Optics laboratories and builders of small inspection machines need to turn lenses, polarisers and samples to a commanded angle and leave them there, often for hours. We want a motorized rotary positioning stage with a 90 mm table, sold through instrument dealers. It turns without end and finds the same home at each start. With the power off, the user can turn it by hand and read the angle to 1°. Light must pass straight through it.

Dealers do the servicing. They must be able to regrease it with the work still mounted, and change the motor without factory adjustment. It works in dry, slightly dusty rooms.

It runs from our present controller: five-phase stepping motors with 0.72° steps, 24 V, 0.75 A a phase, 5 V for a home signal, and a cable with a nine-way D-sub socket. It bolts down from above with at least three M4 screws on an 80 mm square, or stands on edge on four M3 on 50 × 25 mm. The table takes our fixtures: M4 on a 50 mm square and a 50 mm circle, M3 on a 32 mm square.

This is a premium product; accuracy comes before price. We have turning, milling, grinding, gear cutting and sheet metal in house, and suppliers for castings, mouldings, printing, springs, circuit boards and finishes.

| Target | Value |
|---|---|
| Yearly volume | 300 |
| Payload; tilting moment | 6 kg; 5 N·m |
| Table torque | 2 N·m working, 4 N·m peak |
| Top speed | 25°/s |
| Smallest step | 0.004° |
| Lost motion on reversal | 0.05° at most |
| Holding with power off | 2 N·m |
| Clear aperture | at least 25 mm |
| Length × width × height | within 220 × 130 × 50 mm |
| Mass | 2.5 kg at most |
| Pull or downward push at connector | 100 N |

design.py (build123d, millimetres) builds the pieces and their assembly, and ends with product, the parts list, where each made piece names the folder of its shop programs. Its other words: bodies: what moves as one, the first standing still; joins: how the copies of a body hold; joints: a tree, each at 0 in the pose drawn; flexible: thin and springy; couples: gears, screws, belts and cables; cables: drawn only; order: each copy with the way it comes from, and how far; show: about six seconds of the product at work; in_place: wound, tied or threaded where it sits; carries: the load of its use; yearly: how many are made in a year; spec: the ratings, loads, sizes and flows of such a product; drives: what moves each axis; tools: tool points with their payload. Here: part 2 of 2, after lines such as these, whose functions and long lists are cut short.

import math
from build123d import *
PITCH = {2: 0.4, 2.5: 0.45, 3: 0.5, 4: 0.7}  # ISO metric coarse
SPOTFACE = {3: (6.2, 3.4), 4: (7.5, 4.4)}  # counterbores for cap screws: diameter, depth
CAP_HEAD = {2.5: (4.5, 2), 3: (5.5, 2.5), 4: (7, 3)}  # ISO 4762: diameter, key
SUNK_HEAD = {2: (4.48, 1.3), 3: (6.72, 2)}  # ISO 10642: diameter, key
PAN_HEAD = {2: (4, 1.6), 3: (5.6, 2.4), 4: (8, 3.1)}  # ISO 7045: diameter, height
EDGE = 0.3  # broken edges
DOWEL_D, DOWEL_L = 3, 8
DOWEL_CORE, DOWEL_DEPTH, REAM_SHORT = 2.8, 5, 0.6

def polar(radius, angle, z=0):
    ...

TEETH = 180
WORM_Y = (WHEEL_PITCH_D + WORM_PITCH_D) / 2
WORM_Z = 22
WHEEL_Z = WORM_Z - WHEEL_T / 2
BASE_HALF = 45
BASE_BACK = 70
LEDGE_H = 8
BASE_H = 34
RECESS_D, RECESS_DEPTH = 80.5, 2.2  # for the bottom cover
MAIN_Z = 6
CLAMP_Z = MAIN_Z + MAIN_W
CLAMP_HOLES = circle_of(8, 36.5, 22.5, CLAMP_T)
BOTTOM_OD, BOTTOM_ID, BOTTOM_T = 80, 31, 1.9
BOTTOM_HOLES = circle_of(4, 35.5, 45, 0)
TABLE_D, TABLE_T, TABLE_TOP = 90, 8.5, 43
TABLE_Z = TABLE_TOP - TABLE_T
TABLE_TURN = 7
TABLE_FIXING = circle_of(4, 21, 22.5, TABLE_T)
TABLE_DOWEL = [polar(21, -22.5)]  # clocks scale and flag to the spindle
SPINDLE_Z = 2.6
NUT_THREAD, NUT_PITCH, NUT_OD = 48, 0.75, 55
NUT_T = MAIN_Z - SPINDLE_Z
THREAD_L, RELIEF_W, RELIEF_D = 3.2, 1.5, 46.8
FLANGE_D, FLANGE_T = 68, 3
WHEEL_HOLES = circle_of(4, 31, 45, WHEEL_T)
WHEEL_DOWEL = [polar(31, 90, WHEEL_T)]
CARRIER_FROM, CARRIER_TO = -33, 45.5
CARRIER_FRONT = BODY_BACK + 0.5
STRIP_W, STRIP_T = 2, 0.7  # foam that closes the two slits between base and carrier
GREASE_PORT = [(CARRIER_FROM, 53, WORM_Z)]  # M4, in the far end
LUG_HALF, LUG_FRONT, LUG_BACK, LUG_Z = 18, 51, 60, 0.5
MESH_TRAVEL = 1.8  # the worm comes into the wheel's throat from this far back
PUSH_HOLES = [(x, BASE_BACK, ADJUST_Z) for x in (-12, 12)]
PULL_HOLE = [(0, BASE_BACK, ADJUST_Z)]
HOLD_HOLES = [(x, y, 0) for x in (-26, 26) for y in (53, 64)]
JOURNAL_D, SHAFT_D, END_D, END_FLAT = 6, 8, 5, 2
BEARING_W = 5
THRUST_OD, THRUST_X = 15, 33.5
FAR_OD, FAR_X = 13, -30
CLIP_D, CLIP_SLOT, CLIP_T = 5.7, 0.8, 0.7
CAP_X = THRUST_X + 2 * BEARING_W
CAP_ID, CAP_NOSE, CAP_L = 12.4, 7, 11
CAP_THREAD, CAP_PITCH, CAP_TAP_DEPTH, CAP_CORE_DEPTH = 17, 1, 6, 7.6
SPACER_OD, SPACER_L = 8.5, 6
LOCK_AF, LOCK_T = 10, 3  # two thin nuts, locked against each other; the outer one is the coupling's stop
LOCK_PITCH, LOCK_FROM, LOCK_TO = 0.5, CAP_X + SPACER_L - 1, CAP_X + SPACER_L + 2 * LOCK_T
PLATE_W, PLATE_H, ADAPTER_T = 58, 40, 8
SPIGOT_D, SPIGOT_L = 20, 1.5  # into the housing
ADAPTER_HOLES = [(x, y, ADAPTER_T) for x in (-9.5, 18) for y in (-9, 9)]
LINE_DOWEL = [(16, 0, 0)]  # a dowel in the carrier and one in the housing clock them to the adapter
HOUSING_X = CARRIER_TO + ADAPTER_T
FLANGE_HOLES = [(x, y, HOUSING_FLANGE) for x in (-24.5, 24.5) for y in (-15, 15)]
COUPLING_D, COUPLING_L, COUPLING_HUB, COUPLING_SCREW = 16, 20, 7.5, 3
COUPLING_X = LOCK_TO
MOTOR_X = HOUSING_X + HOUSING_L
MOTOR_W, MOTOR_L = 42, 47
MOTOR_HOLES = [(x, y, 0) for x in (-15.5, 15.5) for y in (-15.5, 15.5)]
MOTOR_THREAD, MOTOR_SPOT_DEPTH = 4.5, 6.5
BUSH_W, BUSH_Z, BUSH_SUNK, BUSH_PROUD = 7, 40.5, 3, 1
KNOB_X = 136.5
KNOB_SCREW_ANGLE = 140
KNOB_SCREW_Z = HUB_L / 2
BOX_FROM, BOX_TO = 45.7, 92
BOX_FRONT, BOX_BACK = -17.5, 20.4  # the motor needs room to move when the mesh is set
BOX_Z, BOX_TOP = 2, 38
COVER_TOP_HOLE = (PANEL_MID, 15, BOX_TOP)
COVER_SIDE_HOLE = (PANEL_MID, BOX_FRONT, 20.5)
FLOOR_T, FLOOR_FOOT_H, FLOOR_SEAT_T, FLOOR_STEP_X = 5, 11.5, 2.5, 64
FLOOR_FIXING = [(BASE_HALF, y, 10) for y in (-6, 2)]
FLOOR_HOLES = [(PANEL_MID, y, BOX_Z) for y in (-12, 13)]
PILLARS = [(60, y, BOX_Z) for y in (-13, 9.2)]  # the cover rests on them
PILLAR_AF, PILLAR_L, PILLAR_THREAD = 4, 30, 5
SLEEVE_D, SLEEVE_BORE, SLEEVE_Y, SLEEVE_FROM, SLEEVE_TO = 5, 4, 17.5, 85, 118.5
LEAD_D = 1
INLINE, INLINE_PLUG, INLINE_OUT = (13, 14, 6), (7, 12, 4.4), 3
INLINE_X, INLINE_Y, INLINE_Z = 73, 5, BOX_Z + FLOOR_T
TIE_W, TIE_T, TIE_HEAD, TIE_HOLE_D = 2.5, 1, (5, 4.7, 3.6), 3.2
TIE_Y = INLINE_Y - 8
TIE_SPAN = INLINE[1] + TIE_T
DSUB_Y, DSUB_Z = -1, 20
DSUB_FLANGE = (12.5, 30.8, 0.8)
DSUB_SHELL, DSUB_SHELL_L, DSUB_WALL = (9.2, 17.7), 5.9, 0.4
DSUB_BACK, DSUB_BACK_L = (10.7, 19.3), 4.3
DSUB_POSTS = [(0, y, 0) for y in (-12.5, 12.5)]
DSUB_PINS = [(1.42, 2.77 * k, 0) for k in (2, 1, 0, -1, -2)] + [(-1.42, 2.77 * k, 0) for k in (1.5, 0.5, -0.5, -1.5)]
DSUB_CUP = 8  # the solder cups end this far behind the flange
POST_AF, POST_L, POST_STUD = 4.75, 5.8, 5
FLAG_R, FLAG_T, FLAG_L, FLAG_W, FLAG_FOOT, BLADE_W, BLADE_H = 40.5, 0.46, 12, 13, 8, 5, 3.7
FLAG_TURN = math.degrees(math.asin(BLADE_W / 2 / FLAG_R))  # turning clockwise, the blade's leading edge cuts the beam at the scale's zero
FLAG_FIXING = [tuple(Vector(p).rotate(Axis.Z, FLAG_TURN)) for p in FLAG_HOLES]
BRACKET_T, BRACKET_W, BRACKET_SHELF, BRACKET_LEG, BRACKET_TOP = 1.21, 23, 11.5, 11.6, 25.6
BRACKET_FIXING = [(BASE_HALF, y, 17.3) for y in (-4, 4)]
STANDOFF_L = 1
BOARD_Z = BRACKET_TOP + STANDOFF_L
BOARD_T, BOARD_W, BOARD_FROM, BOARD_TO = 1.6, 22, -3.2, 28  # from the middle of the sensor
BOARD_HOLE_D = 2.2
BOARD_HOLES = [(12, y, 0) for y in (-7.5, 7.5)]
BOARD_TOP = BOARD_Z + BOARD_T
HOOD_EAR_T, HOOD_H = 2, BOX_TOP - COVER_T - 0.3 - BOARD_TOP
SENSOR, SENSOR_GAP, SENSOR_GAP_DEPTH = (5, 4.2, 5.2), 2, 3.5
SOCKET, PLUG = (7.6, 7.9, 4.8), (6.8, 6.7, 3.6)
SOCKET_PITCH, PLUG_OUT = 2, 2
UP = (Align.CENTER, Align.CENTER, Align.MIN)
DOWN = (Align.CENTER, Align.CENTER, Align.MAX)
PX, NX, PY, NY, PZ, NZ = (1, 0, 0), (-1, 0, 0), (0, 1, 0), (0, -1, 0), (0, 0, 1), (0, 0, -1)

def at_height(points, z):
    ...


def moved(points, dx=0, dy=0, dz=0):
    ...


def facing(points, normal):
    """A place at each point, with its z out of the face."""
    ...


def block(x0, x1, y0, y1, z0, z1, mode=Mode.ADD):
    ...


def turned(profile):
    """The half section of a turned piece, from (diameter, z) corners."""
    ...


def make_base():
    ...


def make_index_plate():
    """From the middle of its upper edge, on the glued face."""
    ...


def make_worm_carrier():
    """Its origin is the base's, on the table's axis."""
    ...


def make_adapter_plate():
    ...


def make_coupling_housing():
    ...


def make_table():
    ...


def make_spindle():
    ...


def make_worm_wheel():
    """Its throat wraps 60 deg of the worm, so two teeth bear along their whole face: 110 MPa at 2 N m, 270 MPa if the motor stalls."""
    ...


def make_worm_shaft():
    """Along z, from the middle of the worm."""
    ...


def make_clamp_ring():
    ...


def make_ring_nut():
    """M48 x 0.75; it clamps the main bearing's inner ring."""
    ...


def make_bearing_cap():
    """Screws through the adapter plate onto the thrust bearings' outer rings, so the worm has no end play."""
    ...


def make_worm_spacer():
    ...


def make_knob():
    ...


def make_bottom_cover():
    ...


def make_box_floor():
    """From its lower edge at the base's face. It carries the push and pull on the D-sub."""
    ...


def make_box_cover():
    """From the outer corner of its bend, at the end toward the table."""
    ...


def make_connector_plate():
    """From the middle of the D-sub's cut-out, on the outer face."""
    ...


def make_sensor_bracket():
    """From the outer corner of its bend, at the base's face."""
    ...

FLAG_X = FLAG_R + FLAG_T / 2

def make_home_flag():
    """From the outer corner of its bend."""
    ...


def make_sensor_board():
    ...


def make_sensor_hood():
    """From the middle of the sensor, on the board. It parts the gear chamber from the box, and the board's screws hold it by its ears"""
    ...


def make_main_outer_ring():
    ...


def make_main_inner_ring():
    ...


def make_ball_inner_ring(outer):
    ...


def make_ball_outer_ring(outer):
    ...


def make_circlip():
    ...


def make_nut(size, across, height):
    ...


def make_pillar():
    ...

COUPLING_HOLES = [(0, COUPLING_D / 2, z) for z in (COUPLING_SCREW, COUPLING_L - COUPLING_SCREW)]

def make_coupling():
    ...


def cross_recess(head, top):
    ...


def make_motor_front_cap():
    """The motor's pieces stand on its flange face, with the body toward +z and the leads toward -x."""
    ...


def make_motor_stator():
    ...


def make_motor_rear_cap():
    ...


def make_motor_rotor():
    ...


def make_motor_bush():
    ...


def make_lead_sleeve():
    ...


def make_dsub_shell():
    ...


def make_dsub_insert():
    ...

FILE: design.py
def make_dsub_pin():
    face, tip = DSUB_FLANGE[2], DSUB_FLANGE[2] + DSUB_SHELL_L - 0.6
    with BuildPart() as pin:
        revolve(turned([(0, -DSUB_CUP), (1.6, -DSUB_CUP), (1.6, -DSUB_BACK_L), (1, -DSUB_BACK_L), (1, face), (1.4, face), (1, face + 0.5),
                        (1, tip - 0.4), (0.4, tip), (0, tip)]), Axis.Z)
    return pin.part


def make_dsub_post():
    with BuildPart() as post:
        with BuildSketch():
            RegularPolygon(POST_AF / 2, 6, major_radius=False)
            Circle(1.42, mode=Mode.SUBTRACT)  # 4-40 UNC, for the cable plug's screw
        extrude(amount=POST_L)
        Cylinder(1.5, POST_STUD, align=DOWN)
    return post.part


def make_home_sensor():
    with BuildPart() as sensor:
        Box(*SENSOR, align=UP)
        with Locations((0, 0, SENSOR[2])):
            Box(SENSOR_GAP, SENSOR[1], SENSOR_GAP_DEPTH, align=DOWN, mode=Mode.SUBTRACT)
    return sensor.part


def plug_body(socket, plug, out, grow=0.0, mode=Mode.ADD):
    """From the socket's mouth; the rib on top keys it."""
    length, width, height = plug
    floor = (socket[2] - height) / 2
    block(out - length, out, -width / 2 - grow, width / 2 + grow, floor - grow, floor + height + grow, mode)
    block(out - length, out, -1.5 - grow, 1.5 + grow, floor, socket[2], mode)


def make_socket(size, plug, out):
    with BuildPart() as socket:
        block(-size[0], 0, -size[1] / 2, size[1] / 2, 0, size[2])
        plug_body(size, plug, out, -0.01, Mode.SUBTRACT)  # holds the plug by friction
    return socket.part


def make_plug(socket, size, out):
    with BuildPart() as plug:
        plug_body(socket, size, out)
    return plug.part


def make_cable_tie():
    """From the middle of the socket's underside; drawn tight round socket and box floor, with its tail cut off."""
    height = INLINE[2] + FLOOR_T
    with BuildPart() as tie:
        with BuildSketch(Plane.XZ):
            with Locations((0, height / 2 - FLOOR_T)):
                RectangleRounded(TIE_SPAN + TIE_T, height + 2 * TIE_T, TIE_T)
                Rectangle(TIE_SPAN - TIE_T, height, mode=Mode.SUBTRACT)
        extrude(amount=TIE_W / 2, both=True)
        with Locations(((TIE_HEAD[0] - TIE_SPAN - TIE_T) / 2, 0, INLINE[2])):
            Box(*TIE_HEAD, align=UP)
    return tie.part


def make_dust_strip():
    with BuildPart() as strip:
        Box(STRIP_W, STRIP_T, BASE_H - LEDGE_H, align=(Align.CENTER, Align.MAX, Align.MIN))
    return strip.part


def make_tube(inner, outer, length):
    with BuildPart() as tube:
        Cylinder(outer / 2, length, align=UP)
        Hole(inner / 2)
    return tube.part


def make_dowel():
    with BuildPart() as dowel:
        Cylinder(DOWEL_D / 2, DOWEL_L, align=UP)
        chamfer(dowel.edges().filter_by(GeomType.CIRCLE), EDGE)
    return dowel.part


def shank(size, length):
    return [(0, -length), (0.76 * size, -length), (size, 0.12 * size - length)]


def hexagon_socket(key, top, depth):
    with BuildSketch(Plane.XY.offset(top)) as socket:
        RegularPolygon(key / 2, 6, major_radius=False)
    extrude(socket.sketch, -depth, mode=Mode.SUBTRACT)


def make_cap_screw(size, length):
    head, key = CAP_HEAD[size]
    with BuildPart() as screw:
        revolve(turned([*shank(size, length), (size, 0), (head, 0), (head, 0.9 * size), (0.9 * head, size), (0, size)]), Axis.Z)
        hexagon_socket(key, size, 0.55 * size)
    return screw.part


def make_sunk_screw(size, length):
    head, key = SUNK_HEAD[size]
    with BuildPart() as screw:
        revolve(turned([*shank(size, length), (size, (size - head) / 2), (head, 0), (0, 0)]), Axis.Z)
        hexagon_socket(key, 0, 0.44 * size)
    return screw.part


def make_pan_screw(size, length):
    head, height = PAN_HEAD[size]
    with BuildPart() as screw:
        revolve(turned([*shank(size, length), (size, 0), (head, 0), (head, height), (0, height)]), Axis.Z)
        fillet(screw.edges().group_by(Axis.Z)[-1], 0.55 * height)
        cross_recess(head, height)
    return screw.part


def make_set_screw(size, length):
    with BuildPart() as screw:
        revolve(turned([*shank(size, length), (size, 0), (0, 0)]), Axis.Z)
        hexagon_socket(size / 2, 0, 0.39 * length)
    return screw.part


def on_table(z):
    return Location((0, 0, z), (0, 0, TABLE_TURN))


def on_drive(x, y=WORM_Y, z=WORM_Z):
    """A place whose z runs along the drive line, with its y up."""
    return Plane((x, y, z), x_dir=PY, z_dir=PX).location


if __name__ == "__main__":
    m3_spot, m4_spot = SPOTFACE[3][1], SPOTFACE[4][1]
    thrust_outer, thrust_inner = make_ball_outer_ring(THRUST_OD), make_ball_inner_ring(THRUST_OD)
    cap_m3x10, cap_m4x10, set_m3x5 = make_cap_screw(3, 10), make_cap_screw(4, 10), make_set_screw(3, 5)
    pan_m2x5, dowel_3x8, pin = make_pan_screw(2, 5), make_dowel(), make_dsub_pin()
    knob_place = on_drive(KNOB_X) * Rot(Z=KNOB_SCREW_ANGLE)
    dsub_place = on_drive(BOX_TO, DSUB_Y, DSUB_Z)
    inline_place = Location((INLINE_X, INLINE_Y, INLINE_Z), (0, 0, 90))
    assembly = Compound(children=[
        Location() * make_base(),  # Base-1
        Plane((-BASE_HALF, 0, BASE_H), x_dir=NY, z_dir=NX).location * make_index_plate(),  # Index plate-1
        Pos(Z=MAIN_Z) * make_main_outer_ring(),  # Main bearing outer ring-1
        on_table(MAIN_Z) * make_main_inner_ring(),  # Main bearing inner ring-1
        Pos(Z=CLAMP_Z) * make_clamp_ring(),  # Clamp ring-1
        *[Pos(Z=CLAMP_Z) * Pos(p) * make_sunk_screw(3, 8) for p in CLAMP_HOLES],  # Clamp ring screw
        on_table(SPINDLE_Z) * make_spindle(),  # Spindle-1
        on_table(SPINDLE_Z) * make_ring_nut(),  # Ring nut-1
        on_table(WHEEL_Z) * make_worm_wheel(),  # Worm wheel-1
        *[on_table(WHEEL_Z + FLANGE_T) * Pos(p) * make_cap_screw(3, 8) for p in WHEEL_HOLES],  # Wheel screw
        on_table(WHEEL_Z + FLANGE_T - DOWEL_L) * Pos(WHEEL_DOWEL[0]) * dowel_3x8,  # Spindle dowel-1
        on_table(TABLE_Z - DOWEL_DEPTH) * Pos(TABLE_DOWEL[0]) * dowel_3x8,  # Spindle dowel-2
        on_table(TABLE_Z) * make_table(),  # Table-1
        *[on_table(TABLE_Z - m4_spot) * Pos(p) * cap_m4x10 for p in TABLE_FIXING],  # Table screw
        on_table(TABLE_Z) * Rot(Z=FLAG_TURN) * Pos(X=FLAG_X) * make_home_flag(),  # Home flag-1
        *[on_table(TABLE_Z - FLAG_T) * place * make_pan_screw(2, 4) for place in facing(FLAG_FIXING, NZ)],  # Flag screw
        Pos(Z=RECESS_DEPTH - BOTTOM_T) * make_bottom_cover(),  # Bottom cover-1
        *[place * make_sunk_screw(2, 6) for place in facing(at_height(BOTTOM_HOLES, RECESS_DEPTH - BOTTOM_T), NZ)],  # Bottom cover screw
        Location() * make_worm_carrier(),  # Worm carrier-1
        *[Pos(way * (CARRIER_FROM + STRIP_W / 2), CARRIER_FRONT, LEDGE_H) * make_dust_strip() for way in (1, -1)],  # Dust strip
        *[place * make_pan_screw(4, 6) for place in facing(GREASE_PORT, NX)],  # Grease plug
        *[place * cap_m4x10 for place in facing(at_height(HOLD_HOLES, m4_spot), NZ)],  # Carrier screw
        *[place * make_set_screw(4, 8) for place in facing(moved(PUSH_HOLES, dy=LUG_BACK + 8 - BASE_BACK), PY)],  # Push screw
        *[place * make_cap_screw(3, 12) for place in facing(moved(PULL_HOLE, dy=-m3_spot), PY)],  # Pull screw
        on_drive(0) * make_worm_shaft(),  # Worm shaft-1
        *[on_drive(THRUST_X + k * BEARING_W) * thrust_outer for k in (0, 1)],  # Thrust bearing outer ring
        *[on_drive(THRUST_X + k * BEARING_W) * thrust_inner for k in (0, 1)],  # Thrust bearing inner ring
        on_drive(FAR_X) * make_ball_outer_ring(FAR_OD),  # Far bearing outer ring-1
        on_drive(FAR_X) * make_ball_inner_ring(FAR_OD),  # Far bearing inner ring-1
        on_drive(FAR_X - CLIP_T) * make_circlip(),  # Circlip-1
        on_drive(CAP_X) * make_worm_spacer(),  # Worm spacer-1
        *[on_drive(CAP_X + SPACER_L + k * LOCK_T) * make_nut(JOURNAL_D, LOCK_AF, LOCK_T) for k in (0, 1)],  # Worm nut
        on_drive(CAP_X) * make_bearing_cap(),  # Bearing cap-1
        on_drive(CARRIER_TO) * make_adapter_plate(),  # Adapter plate-1
        *[on_drive(x) * Pos(LINE_DOWEL[0]) * dowel_3x8 for x in (CARRIER_TO - DOWEL_DEPTH, HOUSING_X + DOWEL_DEPTH - DOWEL_L)],  # Adapter dowel
        *[on_drive(CARRIER_TO - m3_spot) * Pos(p) * cap_m3x10 for p in ADAPTER_HOLES],  # Adapter screw
        on_drive(HOUSING_X) * make_coupling_housing(),  # Coupling housing-1
        *[on_drive(HOUSING_X - m4_spot) * Pos(p) * cap_m4x10 for p in FLANGE_HOLES],  # Housing screw
        on_drive(COUPLING_X) * make_coupling(),  # Coupling-1
        *[on_drive(COUPLING_X) * place * set_m3x5 for place in facing([(0, END_FLAT + 5, z) for _, _, z in COUPLING_HOLES], PY)],  # Coupling screw
        on_drive(MOTOR_X) * make_motor_front_cap(),  # Motor front cap-1
        on_drive(MOTOR_X) * make_motor_stator(),  # Motor stator-1
        on_drive(MOTOR_X) * make_motor_rear_cap(),  # Motor rear cap-1
        on_drive(MOTOR_X) * make_motor_rotor(),  # Motor rotor-1
        on_drive(MOTOR_X) * make_motor_bush(),  # Motor lead bush-1
        *[on_drive(HOUSING_X + MOTOR_SPOT_DEPTH) * place * make_cap_screw(3, 30) for place in facing(MOTOR_HOLES, NZ)],  # Motor screw
        knob_place * make_knob(),  # Knob-1
        *[knob_place * place * set_m3x5 for place in facing([(END_FLAT + 5, 0, KNOB_SCREW_Z)], PX)],  # Knob screw
        Pos(BASE_HALF, 0, BRACKET_TOP) * make_sensor_bracket(),  # Sensor bracket-1
        *[place * make_tube(2.7, 6, 0.5) for place in facing(moved(BRACKET_FIXING, BRACKET_T), PX)],  # Bracket washer
        *[place * make_cap_screw(2.5, 5) for place in facing(moved(BRACKET_FIXING, BRACKET_T + 0.5), PX)],  # Bracket screw
        *[Pos(FLAG_R, 0, BRACKET_TOP) * Pos(p) * make_tube(BOARD_HOLE_D, 4, STANDOFF_L) for p in BOARD_HOLES],  # Board spacer
        Pos(FLAG_R, 0, BOARD_Z) * make_sensor_board(),  # Sensor board-1
        Pos(FLAG_R, 0, BOARD_TOP) * make_sensor_hood(),  # Sensor hood-1
        *[Pos(FLAG_R, 0, BOARD_TOP + HOOD_EAR_T) * Pos(p) * make_pan_screw(2, 8) for p in BOARD_HOLES],  # Board screw
        *[Pos(FLAG_R, 0, BRACKET_TOP - BRACKET_T) * place * make_nut(2, 4, 1.6) for place in facing(BOARD_HOLES, NZ)],  # Board nut
        Pos(FLAG_R, 0, BOARD_TOP) * make_home_sensor(),  # Home sensor-1
        Pos(FLAG_R + BOARD_TO, 0, BOARD_TOP) * make_socket(SOCKET, PLUG, PLUG_OUT),  # Sensor socket-1
        Pos(FLAG_R + BOARD_TO, 0, BOARD_TOP) * make_plug(SOCKET, PLUG, PLUG_OUT),  # Sensor plug-1
        Pos(BASE_HALF, 0, BOX_Z) * make_box_floor(),  # Box floor-1
        *[place * cap_m3x10 for place in facing(moved(FLOOR_FIXING, FLOOR_T), PX)],  # Floor screw
        *[Pos(Z=FLOOR_T) * Pos(p) * make_pillar() for p in PILLARS],  # Pillar
        *[place * make_sunk_screw(2, 8) for place in facing(PILLARS, NZ)],  # Pillar screw
        dsub_place * make_connector_plate(),  # Connector plate-1
        *[place * make_pan_screw(2, 6) for place in facing(FLOOR_HOLES, NZ)],  # Connector plate screw
        Pos(BOX_FROM, BOX_FRONT, BOX_TOP) * make_box_cover(),  # Box cover-1
        *[place * pan_m2x5 for place in facing([COVER_TOP_HOLE], PZ) + facing([COVER_SIDE_HOLE], NY)],  # Box cover screw
        dsub_place * make_dsub_shell(),  # D-sub shell-1
        dsub_place * make_dsub_insert(),  # D-sub insert-1
        *[dsub_place * Pos(p) * pin for p in DSUB_PINS],  # D-sub pin
        *[dsub_place * Pos(p) * make_dsub_post() for p in at_height(DSUB_POSTS, DSUB_FLANGE[2])],  # D-sub post
        on_drive(SLEEVE_FROM, SLEEVE_Y) * make_lead_sleeve(),  # Lead sleeve-1
        inline_place * make_socket(INLINE, INLINE_PLUG, INLINE_OUT),  # Motor socket-1
        inline_place * make_plug(INLINE, INLINE_PLUG, INLINE_OUT),  # Motor plug-1
        Pos(INLINE_X, TIE_Y, INLINE_Z) * make_cable_tie(),  # Cable tie-1
    ])


def copies(name, count):
    return [f"{name}-{k + 1}" for k in range(count)]


def female(size, points, depth, way):
    return [{"male": False, "d": size, "pitch": PITCH[size], "from": list(p), "to": list(Vector(p) + Vector(way) * depth)} for p in points]


def cup(pin_number):
    u, v, _ = DSUB_PINS[pin_number - 1]
    return (BOX_TO - DSUB_CUP, DSUB_Y + u, DSUB_Z + v)


def inline_contact(pin_number, y):
    return [INLINE_X + SOCKET_PITCH * (pin_number - 3), y, INLINE_Z + INLINE[2] / 2]


def motor_lead(pin_number, colour):
    """Out of the bush, forward through the sleeve, and down into the motor's plug."""
    dy, dz, _ = polar(1.1, 90 + 72 * SLEEVE_LAY.index(colour))
    y, z, end = SLEEVE_Y + dy, WORM_Z + dz, inline_contact(pin_number, INLINE_Y + INLINE_OUT)
    return {"d": LEAD_D, "finish": f"{colour} plastic", "through": [
        ["frame", [MOTOR_X + BUSH_Z - dy, WORM_Y - MOTOR_W / 2 + BUSH_SUNK - BUSH_PROUD, z], NY], ["frame", [SLEEVE_TO + 1, y, z], NX], ["frame", [SLEEVE_FROM - 1, y, z], NX],
        ["frame", [end[0], y - 1, (z + end[2]) / 2], NZ], ["frame", end, NY]]}


def phase_lead(pin_number, colour):
    """Out of the back of the motor's socket, up, and round to its solder cup."""
    start, end = inline_contact(pin_number, INLINE_Y - INLINE[0]), cup(pin_number)
    return {"d": LEAD_D, "finish": f"{colour} plastic", "through": [
        ["frame", start, NY], ["frame", [start[0], start[1] - 4, start[2] + 4], PZ], ["frame", [start[0], end[1] - 5, max(end[2], start[2] + 8)], PY], ["frame", list(end), PX]]}


def sensor_lead(pin_number, colour):
    start = [FLAG_R + BOARD_TO + PLUG_OUT, SOCKET_PITCH * (7 - pin_number), BOARD_TOP + SOCKET[2] / 2]
    return {"d": LEAD_D, "finish": f"{colour} plastic", "through": [["frame", start, PX], ["frame", list(cup(pin_number)), PX]]}


MOTOR = "five-phase stepper motor PK545-NB, 42 x 47, double shaft 5, 0.75 A a phase, 0.72 deg, 0.24 N m"
MAIN = "crossed roller bearing 50 x 66 x 8, sealed and greased, 6.2 kN"
THRUST = "angular contact ball bearing 719/6, 6 x 15 x 5, matched back to back"
DSUB = "D-sub plug DE-9, solder cups, 3 A a pin"
SILVER, BRIGHT, BLACK, NICKEL = "anodised aluminium", "stainless steel", "blackened steel", "#a59c93 nickel"
MOTOR_COPIES = ["Motor front cap-1", "Motor stator-1", "Motor rear cap-1", "Motor rotor-1", "Motor lead bush-1"]
DSUB_COPIES = ["D-sub shell-1", "D-sub insert-1", *copies("D-sub pin", 9)]
PHASE_COLOURS = ("blue", "red", "orange", "green", "black")  # pins 1 to 5, in the order of the motor's pentagon
SLEEVE_LAY = ("blue", "green", "orange", "red", "black")  # as the leads lie round the sleeve, from the top
NUT_SCREW = {"d": NUT_THREAD, "pitch": NUT_PITCH, "from": [0, 0, 0]}
CAP_SCREW = {"d": CAP_THREAD, "pitch": CAP_PITCH}

product = {
    "name": "Motorized rotary stage, 90 mm table",
    "yearly": 300,
    "pieces": {
        "Base": {"folder": "base", "material": "aluminium 6061-T6", "finish": SILVER},
        "Index plate": {"folder": "index_plate", "material": "aluminium 5052-H32", "finish": SILVER},
        "Worm carrier": {"folder": "worm_carrier", "material": "aluminium 6061-T6", "finish": SILVER},
        "Adapter plate": {"folder": "adapter_plate", "material": "aluminium 6061-T6", "finish": "#9da2aa anodised aluminium",
                          "threads": [{**CAP_SCREW, "male": False, "from": [0, 0, ADAPTER_T + SPIGOT_L], "to": [0, 0, ADAPTER_T + SPIGOT_L - CAP_TAP_DEPTH]}]},
        "Coupling housing": {"folder": "coupling_housing", "material": "aluminium 6061-T6", "finish": SILVER},
        "Table": {"folder": "table", "material": "steel C45", "finish": NICKEL},
        "Spindle": {"folder": "spindle", "material": "steel C45", "finish": NICKEL, "threads": [{**NUT_SCREW, "male": True, "to": [0, 0, THREAD_L]}]},
        "Worm wheel": {"folder": "worm_wheel", "material": "phosphor bronze", "finish": "bronze"},
        "Worm shaft": {"folder": "worm_shaft", "material": "hardened shaft steel", "finish": "ground steel",
                       "threads": [{"male": True, "d": JOURNAL_D, "pitch": LOCK_PITCH, "from": [0, 0, LOCK_FROM], "to": [0, 0, LOCK_TO]}]},
        "Clamp ring": {"folder": "clamp_ring", "material": "steel C45", "finish": BLACK},
        "Ring nut": {"folder": "ring_nut", "material": "steel C45", "finish": BLACK, "threads": [{**NUT_SCREW, "male": False, "to": [0, 0, NUT_T]}]},
        "Bearing cap": {"folder": "bearing_cap", "material": "free-cutting steel 11SMnPb30", "finish": BLACK,
                        "threads": [{**CAP_SCREW, "male": True, "from": [0, 0, CAP_NOSE], "to": [0, 0, CAP_L]}]},
        "Worm spacer": {"folder": "worm_spacer", "material": "free-cutting steel 11SMnPb30", "finish": BLACK},
        "Knob": {"folder": "knob", "material": "aluminium 6061-T6", "finish": SILVER},
        "Bottom cover": {"folder": "bottom_cover", "material": "aluminium 5052-H32", "finish": SILVER},
        "Box floor": {"folder": "box_floor", "material": "aluminium 6061-T6", "finish": SILVER},
        "Box cover": {"folder": "box_cover", "material": "aluminium 5052-H32", "finish": SILVER},
        "Connector plate": {"folder": "connector_plate", "material": "aluminium 6061-T6", "finish": SILVER},
        "Sensor bracket": {"folder": "sensor_bracket", "material": "steel DC01", "finish": "zinc steel"},
        "Home flag": {"folder": "home_flag", "material": "stainless steel 304", "finish": BRIGHT},
        "Sensor board": {"folder": "sensor_board", "material": "FR4", "finish": "green plastic"},
        "Sensor hood": {"folder": "sensor_hood", "material": "acetal (POM)", "finish": "black plastic"},
        "Main bearing outer ring": {"bought": MAIN, "material": "bearing steel", "finish": "ground steel", "grams": 42},
        "Main bearing inner ring": {"bought": MAIN, "material": "bearing steel", "finish": "ground steel", "grams": 38},
        "Thrust bearing outer ring": {"bought": THRUST, "material": "bearing steel", "finish": "ground steel", "grams": 2.6},
        "Thrust bearing inner ring": {"bought": THRUST, "material": "bearing steel", "finish": "ground steel", "grams": 1.2},
        "Far bearing outer ring": {"bought": "BEARING 686"},
        "Far bearing inner ring": {"bought": "BEARING 686"},
        "Circlip": {"bought": "shaft circlip DIN 471 6 x 0.7, groove 5.7 x 0.8", "material": "spring steel", "finish": "blackened spring steel", "grams": 0.14, "flexible": True},
        "Worm nut": {"bought": "ISO4035 M6x0.5"},
        "Coupling": {"bought": "double disc coupling 16 x 20, bores 5, set screw hubs, 0.5 N m", "material": "aluminium", "finish": "aluminium", "grams": 9,
                     "threads": female(3, COUPLING_HOLES, (COUPLING_D - END_D) / 2, NY)},
        "Motor front cap": {"bought": MOTOR, "material": "die-cast aluminium", "finish": "#3b3d44 paint", "grams": 38, "threads": female(3, MOTOR_HOLES, MOTOR_THREAD, PZ)},
        "Motor stator": {"bought": MOTOR, "material": "laminated steel", "finish": "#262422 paint", "grams": 190},
        "Motor rear cap": {"bought": MOTOR, "material": "die-cast aluminium", "finish": "#3b3d44 paint", "grams": 42},
        "Motor rotor": {"bought": MOTOR, "material": "stainless steel 303", "finish": "ground steel", "grams": 80},
        "Motor lead bush": {"bought": MOTOR, "material": "PA6", "finish": "#7a1c20 plastic", "grams": 0.2},
        "Lead sleeve": {"bought": "insulating sleeve 4 x 0.5, TPE", "material": "TPE", "finish": "black plastic", "grams": 0.3, "flexible": True},
        "D-sub shell": {"bought": DSUB, "material": "steel", "finish": "nickel", "grams": 3.5},
        "D-sub insert": {"bought": DSUB, "material": "PBT-GF30", "finish": "black plastic", "grams": 1},
        "D-sub pin": {"bought": DSUB, "material": "brass", "finish": "gold", "grams": 0.12},
        "D-sub post": {"bought": "D-sub hexagon post, M3 stud, 4-40 UNC inside", "material": "brass", "finish": "nickel", "grams": 0.9,
                       "threads": [{"male": True, "d": 3, "pitch": PITCH[3], "from": [0, 0, 0], "to": [0, 0, -POST_STUD]}]},
        "Home sensor": {"bought": "slotted photo interrupter EE-SX1103, gap 2, 5 V 10 mA", "material": "PC", "finish": "black plastic", "grams": 0.2},
        "Sensor socket": {"bought": "board socket JST S3B-PH-K, 3 pins, 2 A", "material": "PA6", "finish": "white plastic", "grams": 0.3},
        "Sensor plug": {"bought": "keyed plug JST PHR-3, 3 pins, 2 A", "material": "PA6", "finish": "white plastic", "grams": 0.2},
        "Motor socket": {"bought": "wire-to-wire socket JST PALR-05V, 5 pins, 3 A", "material": "PBT-GF30", "finish": "white plastic", "grams": 1},
        "Motor plug": {"bought": "keyed plug JST PAP-05V-S, 5 pins, 3 A", "material": "PBT-GF30", "finish": "white plastic", "grams": 0.5},
        "Cable tie": {"bought": "cable tie 2.5 x 100, nylon, 80 N", "material": "PA6", "finish": "white plastic", "grams": 0.2, "flexible": True},
        "Dust strip": {"bought": "self-adhesive foam sealing tape 2 x 0.7", "material": "foam", "finish": "black foam", "grams": 0.02},
        "Board spacer": {"bought": "round spacer M2 x 1, bore 2.2, outside 4, brass", "material": "brass", "finish": "nickel", "grams": 0.07},
        "Pillar": {"bought": "hexagon standoff M2 x 30, female-female, 4 across flats, brass", "material": "brass", "finish": "nickel", "grams": 3.2,
                   "threads": female(2, [(0, 0, 0)], PILLAR_THREAD, PZ) + female(2, [(0, 0, PILLAR_L)], PILLAR_THREAD, NZ)},
        "Spindle dowel": {"bought": "ISO2338 3x8"},
        "Adapter dowel": {"bought": "ISO2338 3x8"},
        "Bracket washer": {"bought": "ISO7089 M2.5"},
        **{name: {"bought": size, "finish": BRIGHT} for name, size in {
            "Clamp ring screw": "ISO10642 M3x8", "Wheel screw": "ISO4762 M3x8", "Table screw": "ISO4762 M4x10", "Flag screw": "ISO7045 M2x4",
            "Bottom cover screw": "ISO10642 M2x6", "Carrier screw": "ISO4762 M4x10", "Pull screw": "ISO4762 M3x12", "Adapter screw": "ISO4762 M3x10",
            "Housing screw": "ISO4762 M4x10", "Motor screw": "ISO4762 M3x30", "Bracket screw": "ISO4762 M2.5x5", "Board screw": "ISO7045 M2x8", "Board nut": "ISO4032 M2",
            "Floor screw": "ISO4762 M3x10", "Pillar screw": "ISO10642 M2x8", "Connector plate screw": "ISO7045 M2x6", "Box cover screw": "ISO7045 M2x5",
            "Grease plug": "ISO7045 M4x6"}.items()},
        **{name: {"bought": size, "finish": BLACK} for name, size in {"Push screw": "ISO4026 M4x8", "Coupling screw": "ISO4026 M3x5", "Knob screw": "ISO4026 M3x5"}.items()},
    },
    "bodies": {
        "frame": ["Base-1"],
        "table": ["Table-1", "Spindle-1", "Worm wheel-1", "Ring nut-1", "Main bearing inner ring-1", "Home flag-1", *copies("Flag screw", 2),
                  *copies("Wheel screw", 4), *copies("Table screw", 4), *copies("Spindle dowel", 2)],
        "worm": ["Worm shaft-1", *copies("Thrust bearing inner ring", 2), "Far bearing inner ring-1", "Circlip-1", "Worm spacer-1", *copies("Worm nut", 2),
                 "Coupling-1", *copies("Coupling screw", 2), "Motor rotor-1", "Knob-1", "Knob screw-1"],
    },
    # Ring nut, bearing cap, flag screws and set screws go in with thread-locking compound, which isn't listed
    "joins": [
        ["Spindle dowel-1", "Spindle-1", "press"], ["Spindle dowel-2", "Spindle-1", "press"], ["Worm wheel-1", "Spindle-1", "press"],
        ["Adapter dowel-1", "Worm carrier-1", "press"], ["Adapter dowel-2", "Coupling housing-1", "press"],
        ["Index plate-1", "Base-1", "glue"], *[[strip, "Worm carrier-1", "glue"] for strip in copies("Dust strip", 2)],
        ["Cable tie-1", "Box floor-1", "tie"], ["Cable tie-1", "Motor socket-1", "tie"],
        ["Circlip-1", "Worm shaft-1", "press"],  # it is sprung onto its groove's floor
        ["Home sensor-1", "Sensor board-1", "solder"], ["Sensor socket-1", "Sensor board-1", "solder"],
        ["Sensor plug-1", "Sensor socket-1", "press"], ["Motor plug-1", "Motor socket-1", "press"],  # each is held by its contacts and a lock, and comes out by hand
    ],
    "joints": [
        {"name": "table", "type": "hinge", "on": "frame", "moves": "table", "at": [0, 0, TABLE_TOP], "axis": PZ},
        {"name": "worm", "type": "hinge", "on": "frame", "moves": "worm", "at": [0, WORM_Y, WORM_Z], "axis": PX},
    ],
    "couples": [{"follows": "worm", "drive": "table", "ratio": TEETH, "between": ["Worm shaft-1", "Worm wheel-1"]}],
    # Wear of the fine teeth sets the rating; they bear the 13 N m (0.24 N m x 180 at 30 %) at which a jam stalls the motor. 25 deg/s is 750 rpm at the motor.
    "drives": [{"joint": "table", "by": ["Motor stator-1", "Motor rotor-1"], "rated": 2, "peak": 4, "speed": 25, "brake": False}],
    "tools": [{"on": "Table-1", "at": [0, 0, TABLE_TOP], "payload_kg": 6}],
    "carries": [{"on": ["Table-1"], "newtons": 58.8}],
    # Rails, both from the outside controller through the D-sub (3 A a pin):
    #   motor: five-phase chopper driver, 24 V, 0.75 A a phase; pins 1 to 5 -> motor socket -> motor plug -> the motor's five AWG 26 leads, through the sleeve
    #   logic: 5 V, 15 mA; pin 6 (5 V) and pin 8 (0 V) -> sensor plug -> board; the board's home signal -> pin 7; pin 9 is spare
    # The controller's stop button cuts the driver's 24 V, and the worm then holds the table. No cable crosses the joint.
    "cables": [*[lead(k + 1, colour) for lead in (motor_lead, phase_lead) for k, colour in enumerate(PHASE_COLOURS)],
               *[sensor_lead(k + 6, colour) for k, colour in enumerate(("brown", "white", "grey"))]],
    "order": [
        {"put": ["Base-1"]},
        {"put": ["Main bearing outer ring-1", "Main bearing inner ring-1"], "from": PZ, "travel": 35},
        {"put": ["Clamp ring-1"], "from": PZ, "travel": 25},
        {"put": copies("Clamp ring screw", 8), "from": PZ, "travel": 30},
        {"group": "spindle", "steps": [
            {"put": ["Spindle-1"]},
            {"put": copies("Spindle dowel", 2), "from": PZ, "travel": 15},
            {"put": ["Worm wheel-1"], "from": NZ, "travel": 25},  # at 120 C it slides on, over the dowel
            {"put": copies("Wheel screw", 4), "from": PZ, "travel": 15}]},
        {"put": ["@spindle"], "from": PZ, "travel": 35},
        {"put": ["Ring nut-1"], "from": NZ, "travel": 10},
        {"group": "worm", "steps": [
            {"put": ["Worm shaft-1"]},
            {"put": ["Far bearing outer ring-1", "Far bearing inner ring-1"], "from": NX, "travel": 10},
            {"put": ["Circlip-1"], "from": NX, "travel": 5},
            {"put": ["Thrust bearing outer ring-1", "Thrust bearing inner ring-1"], "from": PX, "travel": 35},
            {"put": ["Thrust bearing outer ring-2", "Thrust bearing inner ring-2"], "from": PX, "travel": 30},
            {"put": ["Worm spacer-1"], "from": PX, "travel": 25},
            {"put": ["Worm nut-1"], "from": PX, "travel": 20},
            {"put": ["Worm nut-2"], "from": PX, "travel": 20}]},
        {"group": "carrier", "steps": [
            {"put": ["Worm carrier-1"]},
            {"put": ["Adapter dowel-1"], "from": PX, "travel": 10},
            {"put": copies("Dust strip", 2), "from": NY, "travel": 5},
            {"put": ["Grease plug-1"], "from": NX, "travel": 10},
            {"put": ["@worm"], "from": PX, "travel": 80},
            {"put": ["Adapter plate-1"], "from": PX, "travel": 25},
            {"put": copies("Adapter screw", 4), "from": PX, "travel": 20},
            {"put": ["Bearing cap-1"], "from": PX, "travel": 25}]},
        {"put": ["@carrier"], "path": [[0, MESH_TRAVEL, 0], [0, 0, 45]]},  # with lithium grease on worm and wheel
        {"put": copies("Carrier screw", 4), "from": NZ, "travel": 20},  # snug while the mesh is set, then tight
        {"put": copies("Push screw", 2) + ["Pull screw-1"], "from": PY, "travel": 20},
        {"group": "coupling", "steps": [
            {"put": ["Coupling-1"]},
            {"put": copies("Coupling screw", 2), "from": PZ, "travel": 10}]},  # both a quarter turn slack, so that they key it to the flats
        {"put": ["@coupling"], "from": PX, "travel": 15},  # against the outer nut; the worm's screw is tightened in the open
        {"group": "motor", "steps": [
            {"put": ["Coupling housing-1"]},
            {"put": ["Adapter dowel-2"], "from": NX, "travel": 10},
            {"put": MOTOR_COPIES, "from": PX, "travel": 25},
            {"put": copies("Motor screw", 4), "from": NX, "travel": 40},
            {"put": ["Knob-1"], "from": PX, "travel": 15},
            {"put": ["Knob screw-1"], "from": [0, *polar(1, KNOB_SCREW_ANGLE)[:2]], "travel": 8}]},
        {"put": ["@motor"], "from": PX, "travel": 25},  # the knob holds the shaft's flat upward
        {"put": copies("Housing screw", 4), "from": PX, "travel": 15},  # then the motor's coupling screw is tightened through its key hole
        {"group": "floor", "steps": [
            {"put": ["Box floor-1"]},
            {"put": copies("Pillar", 2), "from": PZ, "travel": 5},
            {"put": copies("Pillar screw", 2), "from": NZ, "travel": 10}]},
        {"put": ["@floor"], "from": NY, "travel": 45},
        {"put": copies("Floor screw", 2), "from": PX, "travel": 15},
        {"group": "sensor", "steps": [
            {"put": ["Sensor board-1"]},
            {"put": ["Home sensor-1", "Sensor socket-1"], "from": PZ, "travel": 10}]},
        {"group": "bracket", "steps": [
            {"put": ["Sensor bracket-1"]},
            {"put": copies("Board spacer", 2), "from": PZ, "travel": 10},
            {"put": ["@sensor"], "from": PZ, "travel": 10},
            {"put": ["Sensor hood-1"], "from": PZ, "travel": 10},
            {"put": copies("Board screw", 2), "from": PZ, "travel": 10},
            {"put": copies("Board nut", 2), "from": NZ, "travel": 5}]},
        {"put": ["@bracket"], "from": PZ, "travel": 30},
        {"put": copies("Bracket washer", 2), "from": PX, "travel": 10},
        {"put": copies("Bracket screw", 2), "from": PX, "travel": 10},
        {"group": "table", "steps": [
            {"put": ["Table-1"]},
            {"put": ["Home flag-1"], "from": NZ, "travel": 10},
            {"put": copies("Flag screw", 2), "from": NZ, "travel": 10}]},
        {"put": ["@table"], "from": PZ, "travel": 15},

        {"put": copies("Table screw", 4), "from": PZ, "travel": 20},
        {"group": "connector", "steps": [  # the D-sub comes wired and tested, its leads ending in the motor socket and the sensor plug
            {"put": ["Connector plate-1"]},
            {"put": DSUB_COPIES, "from": PX, "travel": 12},
            {"put": copies("D-sub post", 2), "from": PX, "travel": 12}]},
        {"put": ["Lead sleeve-1"], "from": NY, "travel": 10},  # it comes on the motor's leads, behind their plug
        {"put": ["@connector"], "from": NY, "travel": 45},  # its open slot slides over the sleeve
        {"put": copies("Connector plate screw", 2), "from": NZ, "travel": 10},
        {"put": ["Motor socket-1"], "from": NY, "travel": 30},
        {"put": ["Cable tie-1"], "in_place": "tied"},
        {"put": ["Motor plug-1"], "from": PY, "travel": 6},
        {"put": ["Sensor plug-1"], "from": PX, "travel": 6},
        {"put": ["Box cover-1"], "from": NY, "travel": 45},
        {"put": ["Box cover screw-1"], "from": PZ, "travel": 10},
        {"put": ["Box cover screw-2"], "from": NY, "travel": 10},
        {"put": ["Bottom cover-1"], "from": NZ, "travel": 10},
        {"put": copies("Bottom cover screw", 4), "from": NZ, "travel": 10},
        {"put": ["Index plate-1"], "from": NX, "travel": 10},
    ],
    "show": [{"move": {"table": -TABLE_TURN}, "seconds": 0.5}, {"move": {"table": 90 - TABLE_TURN}, "seconds": 3.6},
             {"move": {"table": 180 - TABLE_TURN}, "seconds": 3.6}],
    # Loads: the working torque, 5 N m of tilt at the table's rim, and a hand on the D-sub.
    "spec": {"grams": 1900, "volts": 24, "loads": [
        {"joint": "table", "newton_metres": 2},
        {"on": "Table-1", "newtons": 111, "way": NZ, "at": [0, -TABLE_D / 2, TABLE_TOP]},
        *[{"on": "Connector plate-1", "newtons": 100, "way": way, "at": [BOX_TO, DSUB_Y, DSUB_Z]} for way in (PX, NZ)]]},
}
